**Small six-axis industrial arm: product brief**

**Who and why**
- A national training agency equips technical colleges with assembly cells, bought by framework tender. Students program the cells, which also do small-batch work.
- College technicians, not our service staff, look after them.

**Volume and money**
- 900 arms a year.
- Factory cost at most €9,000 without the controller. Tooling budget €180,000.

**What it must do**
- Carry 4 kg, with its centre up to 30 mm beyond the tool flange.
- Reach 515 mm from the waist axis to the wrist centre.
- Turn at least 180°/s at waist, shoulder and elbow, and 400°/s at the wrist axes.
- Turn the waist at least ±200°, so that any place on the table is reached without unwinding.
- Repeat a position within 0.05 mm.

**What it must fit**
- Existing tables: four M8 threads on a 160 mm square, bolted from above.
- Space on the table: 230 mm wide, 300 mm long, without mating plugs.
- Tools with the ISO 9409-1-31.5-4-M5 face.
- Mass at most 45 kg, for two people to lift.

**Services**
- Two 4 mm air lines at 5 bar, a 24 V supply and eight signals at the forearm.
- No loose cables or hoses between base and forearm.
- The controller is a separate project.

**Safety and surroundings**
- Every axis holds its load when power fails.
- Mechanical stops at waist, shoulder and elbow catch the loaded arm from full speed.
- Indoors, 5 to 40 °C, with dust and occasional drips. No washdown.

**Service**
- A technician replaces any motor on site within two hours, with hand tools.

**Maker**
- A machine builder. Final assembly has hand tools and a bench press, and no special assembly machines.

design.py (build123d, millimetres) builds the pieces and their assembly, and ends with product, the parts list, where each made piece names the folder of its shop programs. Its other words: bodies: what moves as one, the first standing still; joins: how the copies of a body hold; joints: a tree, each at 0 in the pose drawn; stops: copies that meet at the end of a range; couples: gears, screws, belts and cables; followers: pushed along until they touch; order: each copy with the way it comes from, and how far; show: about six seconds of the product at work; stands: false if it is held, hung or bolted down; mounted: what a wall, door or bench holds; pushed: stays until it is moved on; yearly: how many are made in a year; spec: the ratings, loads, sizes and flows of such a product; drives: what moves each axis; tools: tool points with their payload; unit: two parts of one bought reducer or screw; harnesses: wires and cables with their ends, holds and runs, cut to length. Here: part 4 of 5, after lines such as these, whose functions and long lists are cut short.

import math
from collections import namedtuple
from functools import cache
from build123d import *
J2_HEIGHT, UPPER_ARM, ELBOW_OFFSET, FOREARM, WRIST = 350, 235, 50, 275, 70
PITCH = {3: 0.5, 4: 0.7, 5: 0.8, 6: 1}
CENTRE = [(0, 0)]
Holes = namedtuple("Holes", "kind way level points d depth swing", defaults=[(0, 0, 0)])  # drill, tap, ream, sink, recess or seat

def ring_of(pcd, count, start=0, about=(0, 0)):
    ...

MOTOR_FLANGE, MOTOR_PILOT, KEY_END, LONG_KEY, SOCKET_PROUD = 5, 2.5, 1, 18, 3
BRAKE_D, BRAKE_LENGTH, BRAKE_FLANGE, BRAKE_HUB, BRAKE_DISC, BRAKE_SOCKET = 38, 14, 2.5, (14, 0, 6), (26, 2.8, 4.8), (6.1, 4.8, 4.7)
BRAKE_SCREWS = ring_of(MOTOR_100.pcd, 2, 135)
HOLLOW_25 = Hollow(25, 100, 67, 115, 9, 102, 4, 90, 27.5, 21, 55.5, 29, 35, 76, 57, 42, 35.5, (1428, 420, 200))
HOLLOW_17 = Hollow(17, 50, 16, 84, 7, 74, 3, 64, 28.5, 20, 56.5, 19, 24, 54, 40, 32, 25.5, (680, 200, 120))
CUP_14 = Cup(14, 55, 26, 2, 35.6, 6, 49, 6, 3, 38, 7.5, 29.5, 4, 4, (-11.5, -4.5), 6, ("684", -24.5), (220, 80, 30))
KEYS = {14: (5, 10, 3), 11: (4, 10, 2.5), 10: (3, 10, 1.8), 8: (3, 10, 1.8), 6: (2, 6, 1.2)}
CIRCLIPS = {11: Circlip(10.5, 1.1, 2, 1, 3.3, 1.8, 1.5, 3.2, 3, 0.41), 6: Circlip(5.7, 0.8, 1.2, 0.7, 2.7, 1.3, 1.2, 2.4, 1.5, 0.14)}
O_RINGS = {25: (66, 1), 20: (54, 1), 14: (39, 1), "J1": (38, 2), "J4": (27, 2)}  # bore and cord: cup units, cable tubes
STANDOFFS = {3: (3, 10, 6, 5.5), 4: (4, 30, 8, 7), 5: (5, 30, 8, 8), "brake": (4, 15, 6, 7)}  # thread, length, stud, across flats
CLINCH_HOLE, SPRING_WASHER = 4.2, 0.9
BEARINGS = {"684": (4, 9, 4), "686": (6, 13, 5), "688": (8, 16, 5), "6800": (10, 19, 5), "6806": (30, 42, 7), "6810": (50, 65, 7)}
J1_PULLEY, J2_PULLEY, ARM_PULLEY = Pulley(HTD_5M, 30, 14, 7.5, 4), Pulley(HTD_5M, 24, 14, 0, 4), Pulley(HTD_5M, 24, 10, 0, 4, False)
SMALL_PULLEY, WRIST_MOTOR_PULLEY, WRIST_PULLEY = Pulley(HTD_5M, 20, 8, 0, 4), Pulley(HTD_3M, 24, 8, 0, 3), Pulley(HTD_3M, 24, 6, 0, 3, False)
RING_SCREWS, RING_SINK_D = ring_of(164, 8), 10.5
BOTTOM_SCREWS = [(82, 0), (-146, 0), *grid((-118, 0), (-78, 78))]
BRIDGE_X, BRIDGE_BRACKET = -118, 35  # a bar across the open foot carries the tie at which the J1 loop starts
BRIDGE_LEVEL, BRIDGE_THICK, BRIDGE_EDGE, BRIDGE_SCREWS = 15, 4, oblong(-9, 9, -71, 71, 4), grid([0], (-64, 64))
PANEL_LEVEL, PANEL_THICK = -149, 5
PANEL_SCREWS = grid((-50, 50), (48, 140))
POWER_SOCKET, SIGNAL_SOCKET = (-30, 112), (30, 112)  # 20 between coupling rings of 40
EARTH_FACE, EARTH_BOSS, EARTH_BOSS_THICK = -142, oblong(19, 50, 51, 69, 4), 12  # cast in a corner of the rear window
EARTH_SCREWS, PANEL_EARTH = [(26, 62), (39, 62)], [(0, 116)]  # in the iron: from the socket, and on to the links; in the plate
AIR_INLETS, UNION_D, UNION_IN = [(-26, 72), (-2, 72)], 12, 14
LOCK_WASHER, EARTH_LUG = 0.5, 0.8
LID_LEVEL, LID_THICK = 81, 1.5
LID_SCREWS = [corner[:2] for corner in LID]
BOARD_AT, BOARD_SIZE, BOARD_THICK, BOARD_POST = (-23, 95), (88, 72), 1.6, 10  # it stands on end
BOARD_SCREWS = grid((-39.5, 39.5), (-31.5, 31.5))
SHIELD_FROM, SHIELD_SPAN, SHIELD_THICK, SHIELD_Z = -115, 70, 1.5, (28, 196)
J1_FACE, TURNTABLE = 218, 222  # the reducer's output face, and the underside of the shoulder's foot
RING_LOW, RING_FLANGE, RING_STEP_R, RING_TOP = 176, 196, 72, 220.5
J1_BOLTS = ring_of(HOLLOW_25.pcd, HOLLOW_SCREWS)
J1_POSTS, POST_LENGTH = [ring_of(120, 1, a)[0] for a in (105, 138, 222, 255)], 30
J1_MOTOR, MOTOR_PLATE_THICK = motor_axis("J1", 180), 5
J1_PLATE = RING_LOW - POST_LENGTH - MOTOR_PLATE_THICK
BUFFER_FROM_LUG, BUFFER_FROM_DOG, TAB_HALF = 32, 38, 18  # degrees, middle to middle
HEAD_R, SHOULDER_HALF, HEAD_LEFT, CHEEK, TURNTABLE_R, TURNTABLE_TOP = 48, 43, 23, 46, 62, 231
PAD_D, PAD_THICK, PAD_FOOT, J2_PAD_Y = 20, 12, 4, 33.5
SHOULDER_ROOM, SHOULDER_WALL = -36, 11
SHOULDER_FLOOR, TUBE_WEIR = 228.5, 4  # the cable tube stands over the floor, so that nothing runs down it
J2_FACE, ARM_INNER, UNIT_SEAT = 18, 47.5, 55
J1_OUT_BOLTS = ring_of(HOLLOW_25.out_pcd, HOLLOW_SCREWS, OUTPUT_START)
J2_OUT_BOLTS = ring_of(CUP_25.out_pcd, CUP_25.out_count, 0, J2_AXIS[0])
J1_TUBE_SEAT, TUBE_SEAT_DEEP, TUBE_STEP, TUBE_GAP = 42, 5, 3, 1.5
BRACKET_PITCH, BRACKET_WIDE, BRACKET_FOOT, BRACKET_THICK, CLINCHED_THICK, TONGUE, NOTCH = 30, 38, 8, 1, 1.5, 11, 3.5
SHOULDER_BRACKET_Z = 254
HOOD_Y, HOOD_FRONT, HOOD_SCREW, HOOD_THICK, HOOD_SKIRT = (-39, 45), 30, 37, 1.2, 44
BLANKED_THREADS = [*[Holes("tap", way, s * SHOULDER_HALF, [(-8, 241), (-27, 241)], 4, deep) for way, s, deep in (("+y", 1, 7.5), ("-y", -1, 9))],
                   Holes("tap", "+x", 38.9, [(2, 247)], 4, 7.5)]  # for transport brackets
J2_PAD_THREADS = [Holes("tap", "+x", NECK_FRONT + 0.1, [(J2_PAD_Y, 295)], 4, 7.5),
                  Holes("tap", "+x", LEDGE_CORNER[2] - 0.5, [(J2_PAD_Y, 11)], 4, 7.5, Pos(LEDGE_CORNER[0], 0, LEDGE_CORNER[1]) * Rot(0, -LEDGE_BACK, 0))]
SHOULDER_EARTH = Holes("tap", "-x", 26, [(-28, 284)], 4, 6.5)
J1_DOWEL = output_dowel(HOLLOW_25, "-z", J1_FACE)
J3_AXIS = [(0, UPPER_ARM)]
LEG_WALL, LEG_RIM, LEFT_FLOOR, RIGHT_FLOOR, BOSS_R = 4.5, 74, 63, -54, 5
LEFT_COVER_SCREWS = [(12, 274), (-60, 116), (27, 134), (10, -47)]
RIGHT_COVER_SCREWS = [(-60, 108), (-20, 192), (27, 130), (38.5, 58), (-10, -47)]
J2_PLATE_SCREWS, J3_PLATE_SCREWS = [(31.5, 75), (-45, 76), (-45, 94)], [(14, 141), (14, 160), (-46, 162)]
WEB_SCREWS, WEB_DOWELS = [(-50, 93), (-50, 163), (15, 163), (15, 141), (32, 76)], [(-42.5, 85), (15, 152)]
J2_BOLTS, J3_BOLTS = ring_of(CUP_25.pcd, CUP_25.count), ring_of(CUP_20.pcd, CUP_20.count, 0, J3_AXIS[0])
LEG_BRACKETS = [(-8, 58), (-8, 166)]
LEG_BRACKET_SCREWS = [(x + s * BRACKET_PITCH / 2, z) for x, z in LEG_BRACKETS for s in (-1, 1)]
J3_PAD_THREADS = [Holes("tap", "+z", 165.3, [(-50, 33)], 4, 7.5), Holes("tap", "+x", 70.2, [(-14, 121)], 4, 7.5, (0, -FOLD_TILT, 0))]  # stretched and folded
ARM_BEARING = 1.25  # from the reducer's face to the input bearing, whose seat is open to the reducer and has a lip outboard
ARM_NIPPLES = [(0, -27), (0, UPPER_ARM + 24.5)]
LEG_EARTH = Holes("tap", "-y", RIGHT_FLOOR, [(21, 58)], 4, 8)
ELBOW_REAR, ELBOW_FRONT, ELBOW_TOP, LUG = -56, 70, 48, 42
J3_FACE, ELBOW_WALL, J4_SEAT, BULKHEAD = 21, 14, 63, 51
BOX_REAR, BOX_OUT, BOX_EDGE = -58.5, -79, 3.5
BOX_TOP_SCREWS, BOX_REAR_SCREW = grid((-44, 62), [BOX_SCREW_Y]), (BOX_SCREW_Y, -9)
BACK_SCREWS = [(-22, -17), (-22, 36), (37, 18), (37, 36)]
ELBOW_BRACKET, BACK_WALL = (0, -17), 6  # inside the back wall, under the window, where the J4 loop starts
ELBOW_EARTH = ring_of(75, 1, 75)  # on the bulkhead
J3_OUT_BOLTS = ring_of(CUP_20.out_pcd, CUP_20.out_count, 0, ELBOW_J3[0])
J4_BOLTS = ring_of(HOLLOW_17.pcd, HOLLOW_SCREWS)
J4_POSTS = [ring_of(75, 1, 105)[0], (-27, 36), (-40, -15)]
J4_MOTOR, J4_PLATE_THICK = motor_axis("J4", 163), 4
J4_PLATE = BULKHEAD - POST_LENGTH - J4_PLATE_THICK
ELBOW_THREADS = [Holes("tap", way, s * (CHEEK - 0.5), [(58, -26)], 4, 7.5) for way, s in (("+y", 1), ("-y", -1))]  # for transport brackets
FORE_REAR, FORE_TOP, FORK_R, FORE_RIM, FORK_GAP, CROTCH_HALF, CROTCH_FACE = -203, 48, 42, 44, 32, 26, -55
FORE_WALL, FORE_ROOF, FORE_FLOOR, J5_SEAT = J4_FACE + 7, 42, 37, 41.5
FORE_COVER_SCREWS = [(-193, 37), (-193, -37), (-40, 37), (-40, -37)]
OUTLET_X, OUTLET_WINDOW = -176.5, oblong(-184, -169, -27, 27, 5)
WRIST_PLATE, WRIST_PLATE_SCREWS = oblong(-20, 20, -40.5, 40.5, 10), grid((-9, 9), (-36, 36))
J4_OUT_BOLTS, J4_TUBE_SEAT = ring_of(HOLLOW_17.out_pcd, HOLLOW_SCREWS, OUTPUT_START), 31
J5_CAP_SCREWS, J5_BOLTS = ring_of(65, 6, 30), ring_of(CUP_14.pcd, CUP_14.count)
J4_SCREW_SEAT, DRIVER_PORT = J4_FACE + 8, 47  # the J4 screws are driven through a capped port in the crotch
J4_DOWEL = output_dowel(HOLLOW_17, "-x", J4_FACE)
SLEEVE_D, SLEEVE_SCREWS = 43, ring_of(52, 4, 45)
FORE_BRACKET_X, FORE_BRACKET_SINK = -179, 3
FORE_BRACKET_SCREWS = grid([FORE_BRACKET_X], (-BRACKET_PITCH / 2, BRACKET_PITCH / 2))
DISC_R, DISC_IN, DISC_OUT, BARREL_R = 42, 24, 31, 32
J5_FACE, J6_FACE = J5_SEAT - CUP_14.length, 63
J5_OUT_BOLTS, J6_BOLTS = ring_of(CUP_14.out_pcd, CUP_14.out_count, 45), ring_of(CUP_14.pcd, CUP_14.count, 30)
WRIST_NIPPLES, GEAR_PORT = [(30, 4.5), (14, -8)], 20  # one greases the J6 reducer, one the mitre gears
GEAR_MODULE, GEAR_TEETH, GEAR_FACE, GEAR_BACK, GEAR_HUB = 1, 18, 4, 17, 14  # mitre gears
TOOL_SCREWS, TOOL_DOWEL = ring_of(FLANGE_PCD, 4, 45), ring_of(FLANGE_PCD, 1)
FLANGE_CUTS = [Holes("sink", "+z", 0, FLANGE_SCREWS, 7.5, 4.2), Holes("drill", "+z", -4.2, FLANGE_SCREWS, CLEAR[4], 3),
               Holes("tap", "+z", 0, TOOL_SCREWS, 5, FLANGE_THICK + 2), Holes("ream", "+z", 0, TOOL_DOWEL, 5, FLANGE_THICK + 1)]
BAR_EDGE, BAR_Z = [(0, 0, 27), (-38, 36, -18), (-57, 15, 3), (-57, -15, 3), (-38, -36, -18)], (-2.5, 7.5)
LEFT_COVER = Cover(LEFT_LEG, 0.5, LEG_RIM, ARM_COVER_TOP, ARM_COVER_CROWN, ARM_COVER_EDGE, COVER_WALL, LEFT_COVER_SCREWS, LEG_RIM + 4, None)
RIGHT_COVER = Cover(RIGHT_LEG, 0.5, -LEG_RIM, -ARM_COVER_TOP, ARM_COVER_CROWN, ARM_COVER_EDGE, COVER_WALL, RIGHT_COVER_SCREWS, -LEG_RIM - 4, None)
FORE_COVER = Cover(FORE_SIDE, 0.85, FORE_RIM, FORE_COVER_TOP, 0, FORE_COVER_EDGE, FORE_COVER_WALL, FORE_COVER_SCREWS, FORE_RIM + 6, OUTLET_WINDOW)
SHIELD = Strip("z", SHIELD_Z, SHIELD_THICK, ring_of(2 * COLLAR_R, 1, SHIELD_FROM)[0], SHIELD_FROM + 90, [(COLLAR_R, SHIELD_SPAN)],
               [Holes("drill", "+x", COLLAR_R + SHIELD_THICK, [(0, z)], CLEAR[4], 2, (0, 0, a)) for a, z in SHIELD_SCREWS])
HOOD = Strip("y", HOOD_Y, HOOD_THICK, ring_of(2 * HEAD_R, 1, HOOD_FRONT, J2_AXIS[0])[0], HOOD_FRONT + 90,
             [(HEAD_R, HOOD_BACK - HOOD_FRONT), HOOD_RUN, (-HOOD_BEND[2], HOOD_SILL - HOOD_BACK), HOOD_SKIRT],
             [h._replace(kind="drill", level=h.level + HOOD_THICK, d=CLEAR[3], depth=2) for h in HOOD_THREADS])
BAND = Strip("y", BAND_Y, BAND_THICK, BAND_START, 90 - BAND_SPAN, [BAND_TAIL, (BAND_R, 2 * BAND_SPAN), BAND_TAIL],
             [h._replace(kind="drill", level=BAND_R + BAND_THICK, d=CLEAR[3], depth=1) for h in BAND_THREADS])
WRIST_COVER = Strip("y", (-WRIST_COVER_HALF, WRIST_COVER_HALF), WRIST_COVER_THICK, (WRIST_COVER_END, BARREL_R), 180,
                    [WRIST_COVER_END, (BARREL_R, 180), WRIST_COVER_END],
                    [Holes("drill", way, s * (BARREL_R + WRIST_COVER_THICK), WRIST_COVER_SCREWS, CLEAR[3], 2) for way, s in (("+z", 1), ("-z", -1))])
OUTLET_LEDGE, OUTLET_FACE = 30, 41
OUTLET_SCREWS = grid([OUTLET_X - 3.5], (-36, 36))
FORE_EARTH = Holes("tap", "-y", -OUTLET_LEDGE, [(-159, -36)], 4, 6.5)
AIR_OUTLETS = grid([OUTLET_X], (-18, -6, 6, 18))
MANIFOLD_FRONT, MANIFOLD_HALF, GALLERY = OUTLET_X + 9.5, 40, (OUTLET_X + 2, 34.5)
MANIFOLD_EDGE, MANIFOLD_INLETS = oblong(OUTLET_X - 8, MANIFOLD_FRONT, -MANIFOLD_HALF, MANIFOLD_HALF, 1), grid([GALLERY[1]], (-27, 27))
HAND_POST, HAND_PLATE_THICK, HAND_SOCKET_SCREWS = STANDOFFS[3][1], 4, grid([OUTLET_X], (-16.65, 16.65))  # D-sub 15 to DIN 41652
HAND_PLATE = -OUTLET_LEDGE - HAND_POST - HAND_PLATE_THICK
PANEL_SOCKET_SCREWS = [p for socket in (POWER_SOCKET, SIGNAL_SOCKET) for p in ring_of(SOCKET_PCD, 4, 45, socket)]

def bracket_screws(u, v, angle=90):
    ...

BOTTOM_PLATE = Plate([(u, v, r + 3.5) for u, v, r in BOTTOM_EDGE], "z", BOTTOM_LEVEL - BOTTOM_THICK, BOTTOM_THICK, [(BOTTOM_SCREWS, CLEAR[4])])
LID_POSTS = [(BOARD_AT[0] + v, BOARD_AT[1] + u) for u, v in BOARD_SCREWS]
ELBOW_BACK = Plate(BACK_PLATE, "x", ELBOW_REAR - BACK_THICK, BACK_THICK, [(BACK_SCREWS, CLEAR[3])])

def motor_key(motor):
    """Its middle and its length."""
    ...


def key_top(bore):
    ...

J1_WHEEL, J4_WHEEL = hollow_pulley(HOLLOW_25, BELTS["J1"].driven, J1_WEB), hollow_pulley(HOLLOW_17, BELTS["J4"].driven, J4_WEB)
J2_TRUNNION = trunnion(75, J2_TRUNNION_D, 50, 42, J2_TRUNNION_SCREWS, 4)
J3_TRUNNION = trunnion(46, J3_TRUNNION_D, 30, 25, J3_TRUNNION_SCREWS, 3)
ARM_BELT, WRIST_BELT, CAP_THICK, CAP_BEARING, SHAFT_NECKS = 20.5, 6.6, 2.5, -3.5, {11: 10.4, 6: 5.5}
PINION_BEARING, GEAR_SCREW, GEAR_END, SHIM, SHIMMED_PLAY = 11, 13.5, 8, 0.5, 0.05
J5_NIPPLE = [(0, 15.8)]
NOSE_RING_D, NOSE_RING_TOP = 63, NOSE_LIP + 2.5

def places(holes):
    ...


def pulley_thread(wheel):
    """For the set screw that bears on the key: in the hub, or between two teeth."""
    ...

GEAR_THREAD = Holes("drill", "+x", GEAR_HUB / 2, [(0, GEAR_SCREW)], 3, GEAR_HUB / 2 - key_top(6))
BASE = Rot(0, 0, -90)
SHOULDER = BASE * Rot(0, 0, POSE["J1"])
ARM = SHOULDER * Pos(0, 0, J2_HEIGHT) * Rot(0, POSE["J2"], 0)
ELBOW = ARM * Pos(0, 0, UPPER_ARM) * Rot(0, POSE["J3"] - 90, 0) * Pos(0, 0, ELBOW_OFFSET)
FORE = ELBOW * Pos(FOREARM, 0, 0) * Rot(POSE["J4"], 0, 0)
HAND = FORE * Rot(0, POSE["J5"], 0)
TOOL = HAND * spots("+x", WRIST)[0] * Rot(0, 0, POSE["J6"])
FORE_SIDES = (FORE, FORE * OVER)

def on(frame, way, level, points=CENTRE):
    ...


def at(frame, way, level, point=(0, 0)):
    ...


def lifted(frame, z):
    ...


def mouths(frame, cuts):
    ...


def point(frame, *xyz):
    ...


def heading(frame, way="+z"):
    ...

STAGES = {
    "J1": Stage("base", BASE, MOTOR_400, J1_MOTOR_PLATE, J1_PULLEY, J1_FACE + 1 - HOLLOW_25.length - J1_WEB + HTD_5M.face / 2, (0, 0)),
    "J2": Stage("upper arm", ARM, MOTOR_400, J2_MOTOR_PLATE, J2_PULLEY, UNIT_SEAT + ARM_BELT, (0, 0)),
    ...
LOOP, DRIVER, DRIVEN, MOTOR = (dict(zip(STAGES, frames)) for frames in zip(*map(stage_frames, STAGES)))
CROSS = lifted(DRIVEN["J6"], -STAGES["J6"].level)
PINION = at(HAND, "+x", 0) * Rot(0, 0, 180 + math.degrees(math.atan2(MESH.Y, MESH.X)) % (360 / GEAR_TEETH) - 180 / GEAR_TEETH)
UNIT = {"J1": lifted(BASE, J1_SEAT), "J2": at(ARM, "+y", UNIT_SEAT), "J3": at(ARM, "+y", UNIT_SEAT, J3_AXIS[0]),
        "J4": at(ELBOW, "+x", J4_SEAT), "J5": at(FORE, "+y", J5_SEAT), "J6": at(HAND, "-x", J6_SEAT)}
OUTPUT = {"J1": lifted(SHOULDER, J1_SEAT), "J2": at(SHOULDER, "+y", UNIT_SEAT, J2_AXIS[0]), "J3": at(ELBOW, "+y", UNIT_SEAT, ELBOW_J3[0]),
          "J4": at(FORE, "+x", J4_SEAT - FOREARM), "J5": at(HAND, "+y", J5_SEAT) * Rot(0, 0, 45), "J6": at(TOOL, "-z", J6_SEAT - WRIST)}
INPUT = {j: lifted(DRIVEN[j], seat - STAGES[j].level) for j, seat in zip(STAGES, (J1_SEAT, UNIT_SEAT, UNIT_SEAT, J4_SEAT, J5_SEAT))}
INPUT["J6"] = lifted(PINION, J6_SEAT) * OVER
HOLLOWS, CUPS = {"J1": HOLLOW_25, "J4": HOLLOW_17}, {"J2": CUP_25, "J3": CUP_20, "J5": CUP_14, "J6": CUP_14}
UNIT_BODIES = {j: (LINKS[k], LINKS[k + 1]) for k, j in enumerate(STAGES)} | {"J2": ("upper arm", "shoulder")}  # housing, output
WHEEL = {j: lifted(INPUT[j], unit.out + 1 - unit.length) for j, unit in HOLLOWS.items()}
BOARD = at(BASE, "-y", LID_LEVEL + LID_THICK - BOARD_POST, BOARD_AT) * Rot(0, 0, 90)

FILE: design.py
HAND_SOCKET = at(FORE, "-y", HAND_PLATE, (OUTLET_X, 0))
BRAKE = lifted(MOTOR["J4"], J4_PLATE_THICK + STANDOFFS["brake"][1])
BRACKETS = {  # foot on z = 0, upright toward +x
    "base": at(BASE, "+z", BRIDGE_LEVEL, (BRIDGE_X, BRIDGE_BRACKET)),
    "shoulder": at(SHOULDER, "+y", SHOULDER_ROOM, (0, SHOULDER_BRACKET_Z)) * Rot(0, 0, -90),
    "lower leg": at(ARM, "-y", RIGHT_FLOOR, LEG_BRACKETS[0]) * Rot(0, 0, 90), "upper leg": at(ARM, "-y", RIGHT_FLOOR, LEG_BRACKETS[1]) * Rot(0, 0, 90),
    "elbow": at(ELBOW, "+x", ELBOW_REAR + BACK_WALL, ELBOW_BRACKET) * Rot(0, 0, 90), "forearm": at(FORE, "-z", FORE_ROOF, (FORE_BRACKET_X, 0)),
}

# Each job of a piece that is bought or used more than once: the piece, the body that carries it, its places.
Lot = namedtuple("Lot", "piece body places")
SET_SCREWS = {3: 4, 4: 5}


def pulley_name(wheel):
    return f"Pulley {wheel.tooth.pitch}M {wheel.teeth} bore {wheel.bore}"


def set_screw(body, frame, thread, tip):
    length = SET_SCREWS[thread.d]
    return Lot(f"Set screw M{thread.d}x{length}", body, on(frame, "+x", tip + length, thread.points))


def key_lot(bore, body, frame, length=0):
    width, usual, _ = KEYS[bore]
    return Lot(f"Parallel key {width}" + f"x{length}" * (length > usual), body, [frame * Pos(key_top(bore), 0, 0)])


def pulley_lots(job, wheel, body, frame, *key):
    return {job: Lot(pulley_name(wheel), body, [frame]), f"{job} key": key_lot(wheel.bore, body, *key),
            f"{job} screw": set_screw(body, frame, pulley_thread(wheel), key_top(wheel.bore))}


def gear_lots(job, body, frame):
    return {job: Lot("Mitre gear", body, [frame]), f"{job} key": key_lot(6, body, lifted(frame, GEAR_SCREW)),
            f"{job} screw": set_screw(body, frame, GEAR_THREAD, key_top(6)), f"{job} shim": Lot("Gear shim", body, [lifted(frame, GEAR_BACK)])}

def earth_lots(name, body, seat):
    return {f"{name} washer": Lot("Earth lock washer", body, [seat]), f"{name} screw": Lot("Cap screw M4x6", body, [lifted(seat, LOCK_WASHER + EARTH_LUG)])}


def bearing_lots(job, number, inner, outer, frame):
    return {f"{job} {side}": Lot(f"Bearing {number} {side} ring", body, [frame]) for side, body in (("inner", inner), ("outer", outer))}


def motor_screws(j):
    """J4's motor is held on one diagonal, and the posts of its brake stand on the other."""
    return on(MOTOR[j], "-z", -MOTOR_FLANGE, ring_of(STAGES[j].motor.pcd, 2 if j == "J4" else 4, 45))


def drive_lots(j):
    stage, (fixed, moved) = STAGES[j], UNIT_BODIES[j]
    motor = f"Motor {stage.motor.watts} W"
    lots = {f"{j} {part}": Lot(f"{motor} {part}", stage.body, [MOTOR[j]]) for part in ("stator", "brake", "encoder")}
    rotor = lifted(DRIVER[j], stage.plate.level - stage.level)
    lots[f"{j} rotor"] = Lot(f"{motor} rotor", f"{j} rotor", [rotor])
    lots[f"{j} motor screws"] = Lot(f"Cap screw M{stage.motor.screw}x10", stage.body, [lifted(seat, SPRING_WASHER * (j == "J4")) for seat in motor_screws(j)])
    middle, length = motor_key(stage.motor)
    lots |= pulley_lots(f"{j} driver", stage.pulley, f"{j} rotor", DRIVER[j], lifted(rotor, middle), length)
    if j == "J4":
        lots["J4 brake"] = Lot("J4 brake magnet", stage.body, [BRAKE])
        lots["J4 brake disc"] = Lot("J4 brake disc", "J4 rotor", [rotor * MOTOR[j].inverse() * BRAKE])
    lots[f"{j} housing"] = Lot(f"{j} reducer housing", fixed, [UNIT[j]])
    lots[f"{j} output"] = Lot(f"{j} reducer output", moved, [OUTPUT[j]])
    lots[f"{j} generator"] = Lot(f"{j} wave generator", f"{j} input", [INPUT[j]])
    lots[f"{j} seal"] = Lot(f"{j} reducer seal", fixed, [UNIT[j]])
    if j in HOLLOWS:  # an O-ring, squeezed by a quarter, holds the cable tube against its seat
        lots[f"{j} tube ring"] = Lot(f"O-ring {O_RINGS[j][0]}", moved, [lifted(OUTPUT[j], HOLLOWS[j].out + TUBE_GAP / 2)])
    else:
        cup = CUPS[j]
        lots[f"{j} O-ring"] = Lot(f"O-ring {O_RINGS[cup.size][0]}", fixed, [lifted(UNIT[j], -0.4)])
        lots[f"{j} key"] = key_lot(cup.bore, f"{j} input", lifted(INPUT[j], sum(cup.hub) / 2))
        lots[f"{j} circlip"] = Lot(f"Circlip {cup.bore}", f"{j} input", [lifted(INPUT[j], cup.hub[0] - CIRCLIPS[cup.bore].thick)])
        lots |= bearing_lots(f"{j} pilot", cup.pilot[0], f"{j} input", moved, lifted(UNIT[j], cup.pilot[1]))
        lots |= pulley_lots(f"{j} driven", WRIST_PULLEY if cup == CUP_14 else ARM_PULLEY, "cross shaft" if j == "J6" else f"{j} input", DRIVEN[j], DRIVEN[j])
    return lots


PANEL_FACE = PANEL_LEVEL - PANEL_THICK
CLINCHED = {"shoulder": "shoulder", "forearm": "forearm"}  # brackets with clinch nuts, and their bodies
EARTHS = {  # body, seat, and the way that the lug points
    "panel earth": ("base", *on(BASE, "+x", PANEL_LEVEL, PANEL_EARTH), heading(BASE, "-z")),
    "inlet earth": ("base", at(BASE, "-x", EARTH_FACE, EARTH_SCREWS[0]), heading(BASE, "+z")),
    "base earth": ("base", at(BASE, "-x", EARTH_FACE, EARTH_SCREWS[1]), heading(BASE, "+z")),
    "shoulder earth": ("shoulder", *mouths(SHOULDER, [SHOULDER_EARTH]), heading(SHOULDER, "+y")),
    "upper arm earth": ("upper arm", *mouths(ARM, [LEG_EARTH]), heading(ARM, "+z")),
    "elbow earth": ("elbow", *on(ELBOW, "-x", BULKHEAD, ELBOW_EARTH), heading(ELBOW * Rot(-15, 0, 0), "+y")),
    "forearm earth": ("forearm", *mouths(FORE, [FORE_EARTH]), heading(FORE, "+z")),
}
LAYOUT = {
    **{job: lot for j in STAGES for job, lot in drive_lots(j).items()},
    **bearing_lots("J2 shaft", "6800", "J2 input", "upper arm", lifted(UNIT["J2"], ARM_BEARING)),
    **bearing_lots("J3 shaft", "6800", "J3 input", "upper arm", lifted(UNIT["J3"], ARM_BEARING)),
    **bearing_lots("J5 shaft", "686", "J5 input", "forearm", lifted(UNIT["J5"], CAP_BEARING)),
    **bearing_lots("J6 shaft", "686", "J6 input", "wrist", lifted(UNIT["J6"], PINION_BEARING)),
    **bearing_lots("gear end", "686", "cross shaft", "forearm", at(FORE, "-y", -DISC_IN)),
    **bearing_lots("pulley end", "686", "cross shaft", "forearm", at(FORE, "-y", 5 - FORE_RIM)),
    **bearing_lots("J2 support", "6810", "upper arm", "shoulder", at(ARM, "-y", 7 - CHEEK)),
    **bearing_lots("J3 support", "6806", "upper arm", "elbow", at(ARM, "-y", 7 - CHEEK, J3_AXIS[0])),
    **bearing_lots("J5 support", "6806", "forearm", "wrist", at(FORE, "-y", -DISC_IN)),
    **{f"{name} bracket nuts": Lot("Clinch nut", body, on(BRACKETS[name], "+z", CLINCHED_THICK, bracket_screws(0, 0))) for name, body in CLINCHED.items()},
    **{f"{j} spacer": Lot("Arm pulley spacer", f"{j} input", [lifted(INPUT[j], ARM_BEARING + 5)]) for j in ("J2", "J3")},
    **{job: lot for name, (body, seat, _) in EARTHS.items() for job, lot in earth_lots(name, body, seat).items()},
    # base
    "ring screws": Lot("Button screw M5x12", "base", on(BASE, "+z", RING_FLANGE - 3, RING_SCREWS)),
    "J1 housing screws": Lot("Cap screw M4x16", "base", on(UNIT["J1"], "+z", HOLLOW_25.flange, J1_BOLTS)),
    "J1 pulley screws": Lot("Cap screw M3x12", "J1 input", mouths(WHEEL["J1"], J1_WHEEL.cuts)),
    "J1 posts": Lot("Standoff M5x30", "base", on(BASE, "-z", RING_LOW, J1_POSTS)),
    "J1 plate screws": Lot("Cap screw M5x12", "base", on(BASE, "-z", J1_PLATE, J1_POSTS)),
    "bottom screws": Lot("Button screw M4x12", "base", on(BASE, "-z", BOTTOM_PLATE.level, BOTTOM_SCREWS)),
    "bridge screws": Lot("Button screw M4x12", "base", on(BASE, "-z", BRIDGE_LEVEL - BRIDGE_THICK, [(BRIDGE_X, y) for _, y in BRIDGE_SCREWS])),
    "base bracket": Lot("Low cable bracket", "base", [BRACKETS["base"]]),
    "base bracket screws": Lot("Cap screw M3x6", "base", on(BRACKETS["base"], "+z", BRACKET_THICK, bracket_screws(0, 0))),
    "panel screws": Lot("Cap screw M4x12", "base", on(BASE, "-x", PANEL_FACE, PANEL_SCREWS)),
    "power socket": Lot("Power socket", "base", on(BASE, "-x", PANEL_FACE, [POWER_SOCKET])),
    "signal socket": Lot("Signal socket", "base", [at(BASE, "-x", PANEL_FACE, SIGNAL_SOCKET) * Rot(0, 0, 180)]),
    "socket screws": Lot("Cap screw M3x8", "base", on(BASE, "-x", PANEL_FACE - 3, PANEL_SOCKET_SCREWS)),
    "unions": Lot("Air union", "base", on(BASE, "-x", PANEL_FACE, AIR_INLETS)),
    "union nuts": Lot("Union nut", "base", on(BASE, "+x", PANEL_LEVEL, AIR_INLETS)),
    "board posts": Lot("Board standoff", "base", on(BASE, "-y", LID_LEVEL + LID_THICK, LID_POSTS)),
    "board screws": Lot("Cap screw M3x6", "base", on(BOARD, "+z", BOARD_THICK, BOARD_SCREWS)),
    "lid screws": Lot("Button screw M3x8", "base", on(BASE, "+y", LID_LEVEL + LID_THICK, LID_SCREWS)),
    "shield screws": Lot("Cap screw M4x8", "base", mouths(BASE, SHIELD.cuts)),
    # shoulder
    "stop buffers": Lot("Stop buffer", "shoulder", [lifted(SHOULDER, TURNTABLE) * Rot(0, 0, s * BUFFER_FROM_LUG - 90) * Rot(-90, 0, 0) for s in (1, -1)]),
    "J1 dowel": Lot("Diamond pin 4x12", "shoulder", [lifted(seat, -J1_DOWEL.depth) for seat in mouths(SHOULDER, [J1_DOWEL])]),
    "J1 output screws": Lot("Cap screw M4x16", "shoulder", on(SHOULDER, "+z", SHOULDER_FLOOR, J1_OUT_BOLTS)),
    "J2 output screws": Lot("Cap screw M6x16", "shoulder", on(SHOULDER, "-y", SHOULDER_WALL, J2_OUT_BOLTS)),
    "J2 pads": Lot("Stop pad", "shoulder", mouths(SHOULDER, J2_PAD_THREADS)),
    "J2 pad screws": Lot("Cap screw M4x10", "shoulder", [lifted(seat, PAD_FOOT) for seat in mouths(SHOULDER, J2_PAD_THREADS)]),
    "blanking screws": Lot("Button screw M4x6", "shoulder", mouths(SHOULDER, BLANKED_THREADS)),
    "shoulder bracket": Lot("Hooked cable bracket", "shoulder", [BRACKETS["shoulder"]]),
    "shoulder bracket screws": Lot("Cap screw M3x10", "shoulder", on(BRACKETS["shoulder"], "-z", -SHOULDER_HALF - SHOULDER_ROOM, bracket_screws(0, 0))),
    "hood front screw": Lot("Button screw M3x6", "shoulder", mouths(SHOULDER, HOOD.cuts[:1])),
    "hood rear screw": Lot("Button screw M3x6", "shoulder", mouths(SHOULDER, HOOD.cuts[1:])),
    # upper arm
    "J2 housing screws": Lot("Cap screw M4x16", "upper arm", on(ARM, "+y", LEFT_FLOOR, J2_BOLTS)),
    "J3 housing screws": Lot("Cap screw M3x16", "upper arm", on(ARM, "+y", LEFT_FLOOR, J3_BOLTS)),
    "J2 plate screws": Lot("Cap screw M4x12", "upper arm", on(ARM, "+y", LEFT_FLOOR + MOTOR_PLATE_THICK, J2_PLATE_SCREWS)),
    "J3 plate screws": Lot("Cap screw M4x12", "upper arm", on(ARM, "+y", LEFT_FLOOR + MOTOR_PLATE_THICK, J3_PLATE_SCREWS)),
    "arm nipples": Lot("Grease nipple", "upper arm", on(ARM, "+y", LEFT_FLOOR, ARM_NIPPLES)),
    "leg dowels": Lot("Dowel 4x12", "upper arm", on(ARM, "-y", 6 - ARM_INNER, WEB_DOWELS)),
    "leg screws": Lot("Cap screw M4x16", "upper arm", on(ARM, "-y", RIGHT_FLOOR, WEB_SCREWS)),
    "J2 trunnion screws": Lot("Cap screw M4x8", "upper arm", mouths(at(ARM, "-y", RIGHT_FLOOR), J2_TRUNNION.cuts)),
    "J3 trunnion screws": Lot("Cap screw M3x8", "upper arm", mouths(at(ARM, "-y", RIGHT_FLOOR, J3_AXIS[0]), J3_TRUNNION.cuts)),
    "leg brackets": Lot("Low cable bracket", "upper arm", [BRACKETS["lower leg"], BRACKETS["upper leg"]]),
    "leg bracket screws": Lot("Cap screw M3x6", "upper arm", on(ARM, "-y", RIGHT_FLOOR - BRACKET_THICK, LEG_BRACKET_SCREWS)),
    "J3 pads": Lot("Stop pad", "upper arm", mouths(ARM, J3_PAD_THREADS)),
    "J3 pad screws": Lot("Cap screw M4x10", "upper arm", [lifted(seat, PAD_FOOT) for seat in mouths(ARM, J3_PAD_THREADS)]),
    "arm cover screws": Lot("Cap screw M3x10", "upper arm", on(ARM, "+y", LEFT_COVER.well, LEFT_COVER_SCREWS) + on(ARM, "-y", RIGHT_COVER.well, RIGHT_COVER_SCREWS)),
    # elbow
    "J3 output screws": Lot("Cap screw M5x14", "elbow", on(ELBOW, "-y", ELBOW_WALL, J3_OUT_BOLTS)),
    "J4 housing screws": Lot("Cap screw M3x12", "elbow", on(UNIT["J4"], "+z", HOLLOW_17.flange, J4_BOLTS)),
    "J4 pulley screws": Lot("Cap screw M3x8", "J4 input", mouths(WHEEL["J4"], J4_WHEEL.cuts)),
    "J4 posts": Lot("Standoff M4x30", "elbow", on(ELBOW, "-x", BULKHEAD, J4_POSTS)),
    "J4 motor washers": Lot("Spring washer", "elbow", motor_screws("J4")),
    "brake posts": Lot("Standoff M4x15", "elbow", on(MOTOR["J4"], "+z", J4_PLATE_THICK, BRAKE_SCREWS)),
    "brake screws": Lot("Cap screw M4x8", "elbow", on(BRAKE, "+z", BRAKE_FLANGE, BRAKE_SCREWS)),
    "J4 plate screws": Lot("Cap screw M4x10", "elbow", on(ELBOW, "-x", J4_PLATE, J4_POSTS)),
    "elbow bracket": Lot("Low cable bracket", "elbow", [BRACKETS["elbow"]]),
    "elbow bracket screws": Lot("Cap screw M3x6", "elbow", on(BRACKETS["elbow"], "+z", BRACKET_THICK, bracket_screws(0, 0))),
    "back screws": Lot("Button screw M3x6", "elbow", on(ELBOW, "-x", ELBOW_BACK.level, BACK_SCREWS)),
    "cheek screws": Lot("Cap screw M4x6", "elbow", mouths(ELBOW, ELBOW_THREADS)),
    "elbow cover screws": Lot("Button screw M3x8", "elbow", on(ELBOW, "+z", ELBOW_TOP, BOX_TOP_SCREWS) + on(ELBOW, "-x", BOX_REAR, [BOX_REAR_SCREW])),
    # forearm
    "J4 dowel": Lot("Diamond pin 3x8", "forearm", [lifted(seat, -J4_DOWEL.depth) for seat in mouths(FORE, [J4_DOWEL])]),
    "J4 output screws": Lot("Cap screw M3x12", "forearm", on(FORE, "+x", J4_SCREW_SEAT, J4_OUT_BOLTS)),
    "fork cap": Lot("Fork cap", "forearm", on(FORE, "+x", CROTCH_FACE)),
    "J5 plate": Lot("Wrist motor plate", "forearm", [STAGES["J5"].frame]),
    "J6 plate": Lot("Wrist motor plate", "forearm", [STAGES["J6"].frame]),
    "J5 plate screws": Lot("Cap screw M3x10", "forearm", on(STAGES["J5"].frame, "+y", FORE_FLOOR + MOTOR_PLATE_THICK, WRIST_PLATE_SCREWS)),
    "J6 plate screws": Lot("Cap screw M3x10", "forearm", on(STAGES["J6"].frame, "+y", FORE_FLOOR + MOTOR_PLATE_THICK, WRIST_PLATE_SCREWS)),
    "J5 housing screws": Lot("Cap screw M3x8", "forearm", on(UNIT["J5"], "+z", CAP_THICK, J5_BOLTS)),
    "J5 cap screws": Lot("Cap screw M3x8", "forearm", on(UNIT["J5"], "+z", CAP_THICK, J5_CAP_SCREWS)),
    "J5 trunnion screws": Lot("Cap screw M3x8", "forearm", on(FORE, "-y", -FORE_RIM, SLEEVE_SCREWS)),
    "J5 nipple": Lot("Grease nipple", "forearm", on(UNIT["J5"], "+z", CAP_THICK, J5_NIPPLE)),
    "J5 spacer": Lot("J5 pulley spacer", "J5 input", [lifted(INPUT["J5"], CAP_BEARING + 5)]),
    "cross spacer": Lot("Spacer ring", "cross shaft", [lifted(CROSS, FORE_RIM)]),
    **gear_lots("cross gear", "cross shaft", CROSS),
    "forearm bracket": Lot("Hooked cable bracket", "forearm", [BRACKETS["forearm"]]),
    "forearm bracket screws": Lot("Cap screw M3x6", "forearm", on(FORE, "+z", FORE_TOP - FORE_BRACKET_SINK, FORE_BRACKET_SCREWS)),
    "air outlets": Lot("Air fitting", "forearm", on(FORE, "+y", OUTLET_FACE, AIR_OUTLETS)),
    "air inlets": Lot("Air fitting", "forearm", on(FORE, "+x", MANIFOLD_FRONT, MANIFOLD_INLETS)),
    "gallery plugs": Lot("Set screw M5x5", "forearm", [at(FORE, "+z", MANIFOLD_HALF, GALLERY), at(FORE, "-z", -MANIFOLD_HALF, GALLERY)]),
    "manifold screws": Lot("Cap screw M3x20", "forearm", on(FORE, "+y", FORE_RIM, OUTLET_SCREWS)),
    "hand posts": Lot("Standoff M3x10", "forearm", on(FORE, "-y", -OUTLET_LEDGE, OUTLET_SCREWS)),
    "hand socket": Lot("Hand socket", "forearm", [HAND_SOCKET]),
    "hand socket screws": Lot("Jack post", "forearm", on(FORE, "-y", HAND_PLATE - 1, HAND_SOCKET_SCREWS)),
    "hand plate screws": Lot("Cap screw M3x8", "forearm", on(FORE, "-y", HAND_PLATE, OUTLET_SCREWS)),
    "band screws": Lot("Button screw M3x5", "forearm", mouths(FORE, BAND.cuts)),
    "forearm cover screws": Lot("Cap screw M3x12", "forearm", [p for side in FORE_SIDES for p in on(side, "+y", FORE_COVER.well, FORE_COVER_SCREWS)]),
    # wrist and flange
    "J5 output screws": Lot("Cap screw M4x10", "wrist", on(HAND, "-y", J5_FACE - 5, J5_OUT_BOLTS)),
    "J6 housing screws": Lot("Cap screw M3x35", "wrist", on(HAND, "+x", WRIST + NOSE_RING_TOP, J6_BOLTS)),
    **gear_lots("pinion", "J6 input", PINION),
    "pinion spacer": Lot("Pinion spacer", "J6 input", [lifted(PINION, GEAR_BACK + SHIM)]),
    "J6 shim": Lot("Pilot shim", "J6 input", [lifted(INPUT["J6"], CUP_14.pilot[1] + BEARINGS[CUP_14.pilot[0]][2] + SHIMMED_PLAY)]),
    "wrist nipples": Lot("Grease nipple", "wrist", on(HAND, "-z", -BARREL_R, WRIST_NIPPLES)),
    "gear cap": Lot("Sealing cap", "wrist", on(HAND, "-x", 2 - BARREL_R)),
    "wrist cover screws": Lot("Button screw M3x6", "wrist", mouths(HAND, WRIST_COVER.cuts)),
    "flange screws": Lot("Cap screw M4x8", "flange", mouths(TOOL, FLANGE_CUTS[1:2])),
    "tool dowel": Lot("Dowel 5x12", "flange", on(TOOL, "+z", -5, TOOL_DOWEL)),
    "tool screws": Lot("Cap screw M5x14", "flange", on(TOOL, "+z", BAR_Z[1], TOOL_SCREWS)),
}


def placed(piece):
    return [place for lot in LAYOUT.values() if lot.piece == piece for place in lot.places]


def named(*jobs):
    """The copies that do these jobs; a copy's or a group's own name stands for itself."""
    names = []
    for job in jobs:
        if job not in LAYOUT:
            names.append(job)
            continue
        piece, _, spots_of_job = LAYOUT[job]
        before = sum(len(lot.places) for lot in list(LAYOUT.values())[:list(LAYOUT).index(job)] if lot.piece == piece)
        names += [f"{piece}-{before + k + 1}" for k in range(len(spots_of_job))]
    return names


# ================================================================ order of assembly
def put(jobs, frame=None, way="+z", travel=40):
    step = {"put": named(*([jobs] if isinstance(jobs, str) else jobs))}
    return step | {"from": heading(frame, way), "travel": travel} if frame else step


def move(frame, way, length):
    return [length * v for v in heading(frame, way)]


def fit(*jobs, travel=35):
    """Small parts go in along their own axes, all that point one way in one step."""
    moves = []
    for job in jobs:
        ways = {}
        for name, place in zip(named(job), LAYOUT[job].places):
            ways.setdefault(tuple(heading(place)), []).append(name)
        moves += [{"put": names, "from": list(way), "travel": travel} for way, names in ways.items()]
    return moves


def fit_inside(job, lift, frame, way, via=None):
    """Small parts that are brought into a hollow one by one: along the way to the point via, to their holes, and in."""
    moves = []
    for name, place in zip(named(job), LAYOUT[job].places):
        over = [[b - a for a, b in zip(point(place, 0, 0, lift), point(frame, *via))]] if via else []
        moves.append({"put": [name], "path": [move(place, "+z", lift), *over, move(frame, way, 170)]})
    return moves


def group(name, *moves):
    return {"group": name, "steps": list(moves)}


def rings(job):
    return [f"{job} inner", f"{job} outer"]


def pulley_steps(job, travel=35):
    return [put(f"{job} key", LAYOUT[f"{job} key"].places[0], "+x", 8), *fit(job), *fit(f"{job} screw", travel=travel)]


def belt_step(j):
    return {"put": [f"{j} belt-1"], "in_place": "wound"}  # an endless belt, bent over the motor's pulley and slid onto the other


def motor_steps(j, frame, way, travel):
    sheet = f"{j} plate" if f"{j} plate" in LAYOUT else f"{j} motor plate-1"
    return [group(f"{j} motor", put([f"{j} {part}" for part in ("stator", "rotor", "brake", "encoder")]), put(sheet, MOTOR[j]),
                  *fit(f"{j} motor screws", travel=120), *pulley_steps(f"{j} driver")),
            put(f"@{j} motor", frame, way, travel), belt_step(j), *fit(f"{j} plate screws")]


def j4_motor_steps():
    """The belt is hung on before the brake, and goes in with the motor: sideways behind the driven pulley, then forward onto it."""
    return [group("J4 motor", put(["J4 stator", "J4 rotor", "J4 encoder"]), put("J4 motor plate-1", MOTOR["J4"]),
                  *fit("J4 motor washers", "J4 motor screws", travel=120), *pulley_steps("J4 driver"), belt_step("J4"),
                  *fit("brake posts"), put(["J4 brake", "J4 brake disc"], BRAKE), *fit("brake screws")),
            {"put": ["@J4 motor"], "path": [move(ELBOW, "-x", 14), move(ELBOW, "-y", 90)]}, *fit_inside("J4 plate screws", 12, ELBOW, "-x", (J4_PLATE - 12, 0, 10))]


def shaft_steps(j):
    return [put(SHAFTS[j]), put(f"{j} key", INPUT[j], "+x"), *[put(f"{j} {part}", INPUT[j], "-z") for part in ("generator", "circlip", "shim") if f"{j} {part}" in LAYOUT]]


def cup_steps(j):
    return [put([f"{j} housing", f"{j} output", f"{j} seal"]), put(rings(f"{j} pilot"), UNIT[j]), put(f"{j} O-ring", UNIT[j])]


def cup_group(j):
    return [group(f"{j} shaft", *shaft_steps(j)), group(f"{j} gear", *cup_steps(j))]


def clinch_group(name):
    return group(f"{name} bracket", put(f"{name} bracket"), *fit(f"{name} bracket nuts"))


def hollow_group(j):
    return group(f"{j} gear", put([f"{j} housing", f"{j} output", f"{j} generator", f"{j} seal"]), put(f"{j} pulley-1", UNIT[j], "-z"), *fit(f"{j} pulley screws"))


SHAFTS = {"J2": "Arm input shaft-1", "J3": "Arm input shaft-2", "J5": "J5 input shaft-1", "J6": "J6 input shaft-1"}
ORDER = [
    put("Base-1"), put("Waist ring-1", BASE), *fit("ring screws"),
    hollow_group("J1"), put("@J1 gear", BASE, travel=80), *fit("J1 housing screws", "J1 posts"), *motor_steps("J1", BASE, "-z", 180),
    group("bridge", put("Cable bridge-1"), *fit("base bracket", "base bracket screws")), put("@bridge", BASE, "-z", 60), *fit("bridge screws"), put("J1 stop ring-1", BASE),
    group("shoulder", put("Shoulder-1"), put("J1 cable tube-1", SHOULDER, "-z"), put("J1 tube ring", SHOULDER, "-z", 90),
          put("stop buffers", SHOULDER, "-z", 90), *fit("J1 dowel", travel=90), *fit("J2 pads", "J2 pad screws", "blanking screws")),
    put("@shoulder", BASE, travel=90), *fit_inside("J1 output screws", 22, SHOULDER, "+z", (0, -5, SHOULDER_FLOOR + 22)),
    clinch_group("shoulder"), put("@shoulder bracket", SHOULDER, travel=160), *fit("shoulder bracket screws"),
    # The shafts of J2, J3 and J6 are pressed home by their ends while a sleeve backs the inner ring; each reducer then slides over its wave generator.
    *cup_group("J2"), *cup_group("J3"),
    group("upper arm", put("Upper arm-1"), *fit("J3 pads", "J3 pad screws"), put(rings("J2 shaft"), ARM, "-y"), put(rings("J3 shaft"), ARM, "-y"),
          *[put(f"@{j} {part}", ARM, "-y", 140) for part in ("shaft", "gear") for j in ("J2", "J3")], *fit("J2 housing screws", "J3 housing screws"),
          *fit("arm nipples", "J2 spacer", "J3 spacer", "leg dowels"), *pulley_steps("J2 driven", 18), *pulley_steps("J3 driven", 18)),
    put("@upper arm", ARM, "+y", 130), *fit("J2 output screws", travel=80),
    *motor_steps("J2", ARM, "+y", 140), *motor_steps("J3", ARM, "+y", 140),
    put("Elbow-1", ARM, "-y", 120), *fit("J3 output screws", travel=80),
    group("support leg", put("Support leg-1"), put(["J2 trunnion-1", "J3 trunnion-1"], ARM, "-y"), *fit("J2 trunnion screws", "J3 trunnion screws"),
          put(rings("J2 support"), ARM, "+y"), put(rings("J3 support"), ARM, "+y")),
    put("@support leg", ARM, "-y"), *fit("leg screws", "leg brackets", "leg bracket screws"),
    *fit_inside("elbow bracket", 10, ELBOW, "-y", (-30, 0, 5)), *fit("elbow bracket screws", travel=130),
    hollow_group("J4"), put("@J4 gear", ELBOW, "+x", 60), *fit("J4 housing screws"), *fit_inside("J4 posts", 33, ELBOW, "-y", (BULKHEAD - 33, -30, 10)), *j4_motor_steps(),
    group("forearm", put("Forearm-1"), *fit("J4 dowel"), put("J4 cable tube-1", FORE, "-x"), put("J4 tube ring", FORE, "-x", 80)),
    put("@forearm", FORE, "+x", 80), *fit("J4 output screws", "fork cap", travel=240),
    clinch_group("forearm"), {"put": ["@forearm bracket"], "path": [move(FORE, "+x", 25), move(FORE, "+y", 80)]}, *fit("forearm bracket screws"),
    *cup_group("J6"),
    group("wrist", put("Wrist housing-1"), put(rings("J6 shaft"), HAND, "+x"), put("@J6 shaft", HAND, "+x", 60), put("@J6 gear", HAND, "+x", 60),
          put("Nose ring-1", HAND, "+x"), *fit("J6 housing screws", "wrist nipples"), put("pinion spacer", HAND, "-x", 70), put("pinion shim", HAND, "-x", 70),
          {"put": named("pinion key"), "path": [move(PINION, "+x", 3), move(HAND, "-x", 70)]}),
    put("@wrist", FORE, "+x", 100),
    # J5's shaft stands on the anvil while a sleeve through the cap presses the inner ring on; only then does it go into the reducer.
    group("J5 cap", put("J5 bearing cap-1"), put(rings("J5 shaft"), UNIT["J5"], "-z")),
    group("J5 shaft", *shaft_steps("J5"), put("@J5 cap", UNIT["J5"])),

    group("J5 cartridge", *cup_steps("J5"), put("@J5 shaft", UNIT["J5"]), *fit("J5 housing screws", "J5 spacer"), *pulley_steps("J5 driven"), *fit("J5 nipple")),
    put("@J5 cartridge", FORE, "+y"), *fit("J5 cap screws"), *fit("J5 output screws", travel=70),
    {"put": named("pinion"), "path": [move(HAND, "-x", 11), move(HAND, "-y", 70)]}, *fit_inside("pinion screw", 9, HAND, "-y"),
    # The cross shaft is pressed into its first bearing while a sleeve backs the inner ring. The second is pressed on by both rings, with the shaft on the anvil.
    group("J6 cartridge", put("J5 trunnion-1"), put(rings("J5 support"), FORE, "+y"), put(rings("gear end"), FORE, "+y"), put("Cross shaft-1", FORE, "+y"),
          put(rings("pulley end"), FORE, "-y"), put("cross gear shim", FORE, "+y"), put("cross gear key", CROSS, "+x"), put("cross gear", FORE, "+y"),
          *fit("cross gear screw", "cross spacer"), *pulley_steps("J6 driven")),
    put("@J6 cartridge", FORE, "-y", 50), *fit("J5 trunnion screws"),
    # The mesh is checked and greased through the port, which is shut only now.
    {"put": named("gear cap"), "path": [move(HAND, "-x", 10), move(FORE, "+z", 50)]},
    {"put": ["Wrist cover-1"], "path": [move(HAND, "-x", 27), move(FORE, "+z", 80)]}, *fit("wrist cover screws"),
    *motor_steps("J5", FORE, "+y", 100), *motor_steps("J6", FORE, "-y", 100),
    put("Tool flange-1", TOOL), *fit("flange screws"), group("tool bar", put("Tool bar-1"), *fit("tool dowel")), put("@tool bar", TOOL), *fit("tool screws"),
    group("panel", put("Connector plate-1"), *fit("power socket", "signal socket", "socket screws", "unions", "union nuts"),
          *fit("panel earth washer", "panel earth screw")),
    group("manifold", put("Air manifold-1"), *fit("gallery plugs", "air inlets", "air outlets")),
    group("hand plate", put("Socket plate-1"), *fit("hand socket", "hand socket screws")),
    group("batteries", put("Battery lid-1"), *fit("board posts"), put("Battery board-1", BOARD), *fit("board screws")),
    *fit(*[f"{name} washer" for name in list(EARTHS)[1:]], travel=115), *fit("hand posts"),
    # The harness goes in here, while the foot, the elbow's back and every cover are open.
    *fit(*[f"{name} screw" for name in list(EARTHS)[1:]], travel=115),
    put("@panel", BASE, "-x"), *fit("panel screws"), put("@manifold", FORE, "+y"), *fit("manifold screws"), put("@hand plate", FORE, "-y"), *fit("hand plate screws"),
    put("@batteries", BASE, "+y"), *fit("lid screws"),
    put("Bottom plate-1", BASE, "-z"), *fit("bottom screws"), put("Elbow back plate-1", ELBOW, "-x"), *fit("back screws"),
    put("Collar shield-1", BASE * Rot(0, 0, SHIELD_FROM + SHIELD_SPAN / 2), "+x"), *fit("shield screws"),
    {"put": ["Shoulder hood-1"], "path": [move(SHOULDER * Rot(0, 1 - HOOD_FRONT, 0), "+z", 32), move(SHOULDER, "-x", 130)]},
    *fit_inside("hood front screw", 8, ARM, "+x"), *fit("hood rear screw"),
    put("Left arm gasket-1", ARM, "+y"), put("Left arm cover-1", ARM, "+y"), put("Right arm gasket-1", ARM, "-y"), put("Right arm cover-1", ARM, "-y"), *fit("arm cover screws"),
    put("Elbow cover-1", ELBOW, "-y", 70), *fit("elbow cover screws"), *fit("cheek screws", travel=60),
    put("Fork band-1", FORE, "-y"), *fit("band screws"),
    *[put(f"Forearm {piece}-{k + 1}", side, "+y") for k, side in enumerate(FORE_SIDES) for piece in ("gasket", "cover")], *fit("forearm cover screws"),
]


# ================================================================ list of pieces
def threads(*cuts, male=False):
    return [{"male": male, "d": holes.d, "pitch": PITCH.get(holes.d, 1), "from": point(place, 0, 0, 0), "to": point(place, 0, 0, -holes.depth)}
            for holes in cuts for place in places(holes)]


def stud(d, length):
    return threads(Holes("drill", "+z", 0, CENTRE, d, length), male=True)


def bought(name, material, finish, grams, listed=()):
    return {"bought": name, "material": material, "finish": finish, "grams": grams} | ({"threads": listed} if listed else {})


PAINT, PLASTIC = "#e8e8e4 paint", "#e8e8e4 plastic"
MADE = {
    ("cast iron", PAINT): ["Base", "Waist ring"],
    ("aluminium A356", PAINT): ["Shoulder", "Upper arm", "Support leg", "Elbow", "Forearm", "Wrist housing"],  # T6; the heat treater's step is left out
    ("ABS", PLASTIC): ["Left arm cover", "Right arm cover", "Elbow cover", "Forearm cover"],
    ("rubber NBR", "light grey rubber"): ["Left arm gasket", "Right arm gasket", "Forearm gasket"],
    ("TPU", "black plastic"): ["Stop buffer"],  # 70 Shore D
    ("steel C45", "bright steel"): ["Arm input shaft", "J5 input shaft", "J6 input shaft", "Cross shaft", "J2 trunnion", "J3 trunnion", "J5 trunnion"],
    ("steel C45", "nickel"): ["Tool flange"],
    ("aluminium 6061-T6", "aluminium"): ["J1 pulley", "J4 pulley", "J5 bearing cap", "Tool bar", "Air manifold"],
    ("steel C45", "blackened steel"): ["Nose ring"],
    ("acetal (POM)", "white plastic"): ["J1 cable tube", "J4 cable tube"],
    ("mild steel S235", "zinc steel"): ["J1 motor plate", "J2 motor plate", "J3 motor plate", "J4 motor plate", "Wrist motor plate", "Bottom plate", "Cable bridge"],
    ("mild steel S235", "blackened steel"): ["J1 stop ring"],
    ("steel DC01", "zinc steel"): ["Hooked cable bracket", "Low cable bracket"],
    ("steel DC01", "blackened steel"): ["Socket plate"],
    ("steel DC01", PAINT): ["Connector plate", "Battery lid", "Elbow back plate", "Collar shield", "Shoulder hood", "Wrist cover"],
    ("stainless steel 304", "polished stainless steel"): ["Fork band"],
    ("FR4", "green plastic"): ["Battery board"],
}
STANDARDS = {"Cap screw": "ISO4762", "Button screw": "ISO7380", "Set screw": "ISO4026", "Dowel": "ISO2338"}
MOTOR_PARTS = {"stator": ("black paint", 0.52), "rotor": ("bright steel", 0.2), "brake": ("dark grey paint", 0.23), "encoder": ("black plastic", 0.05)}  # share of the mass
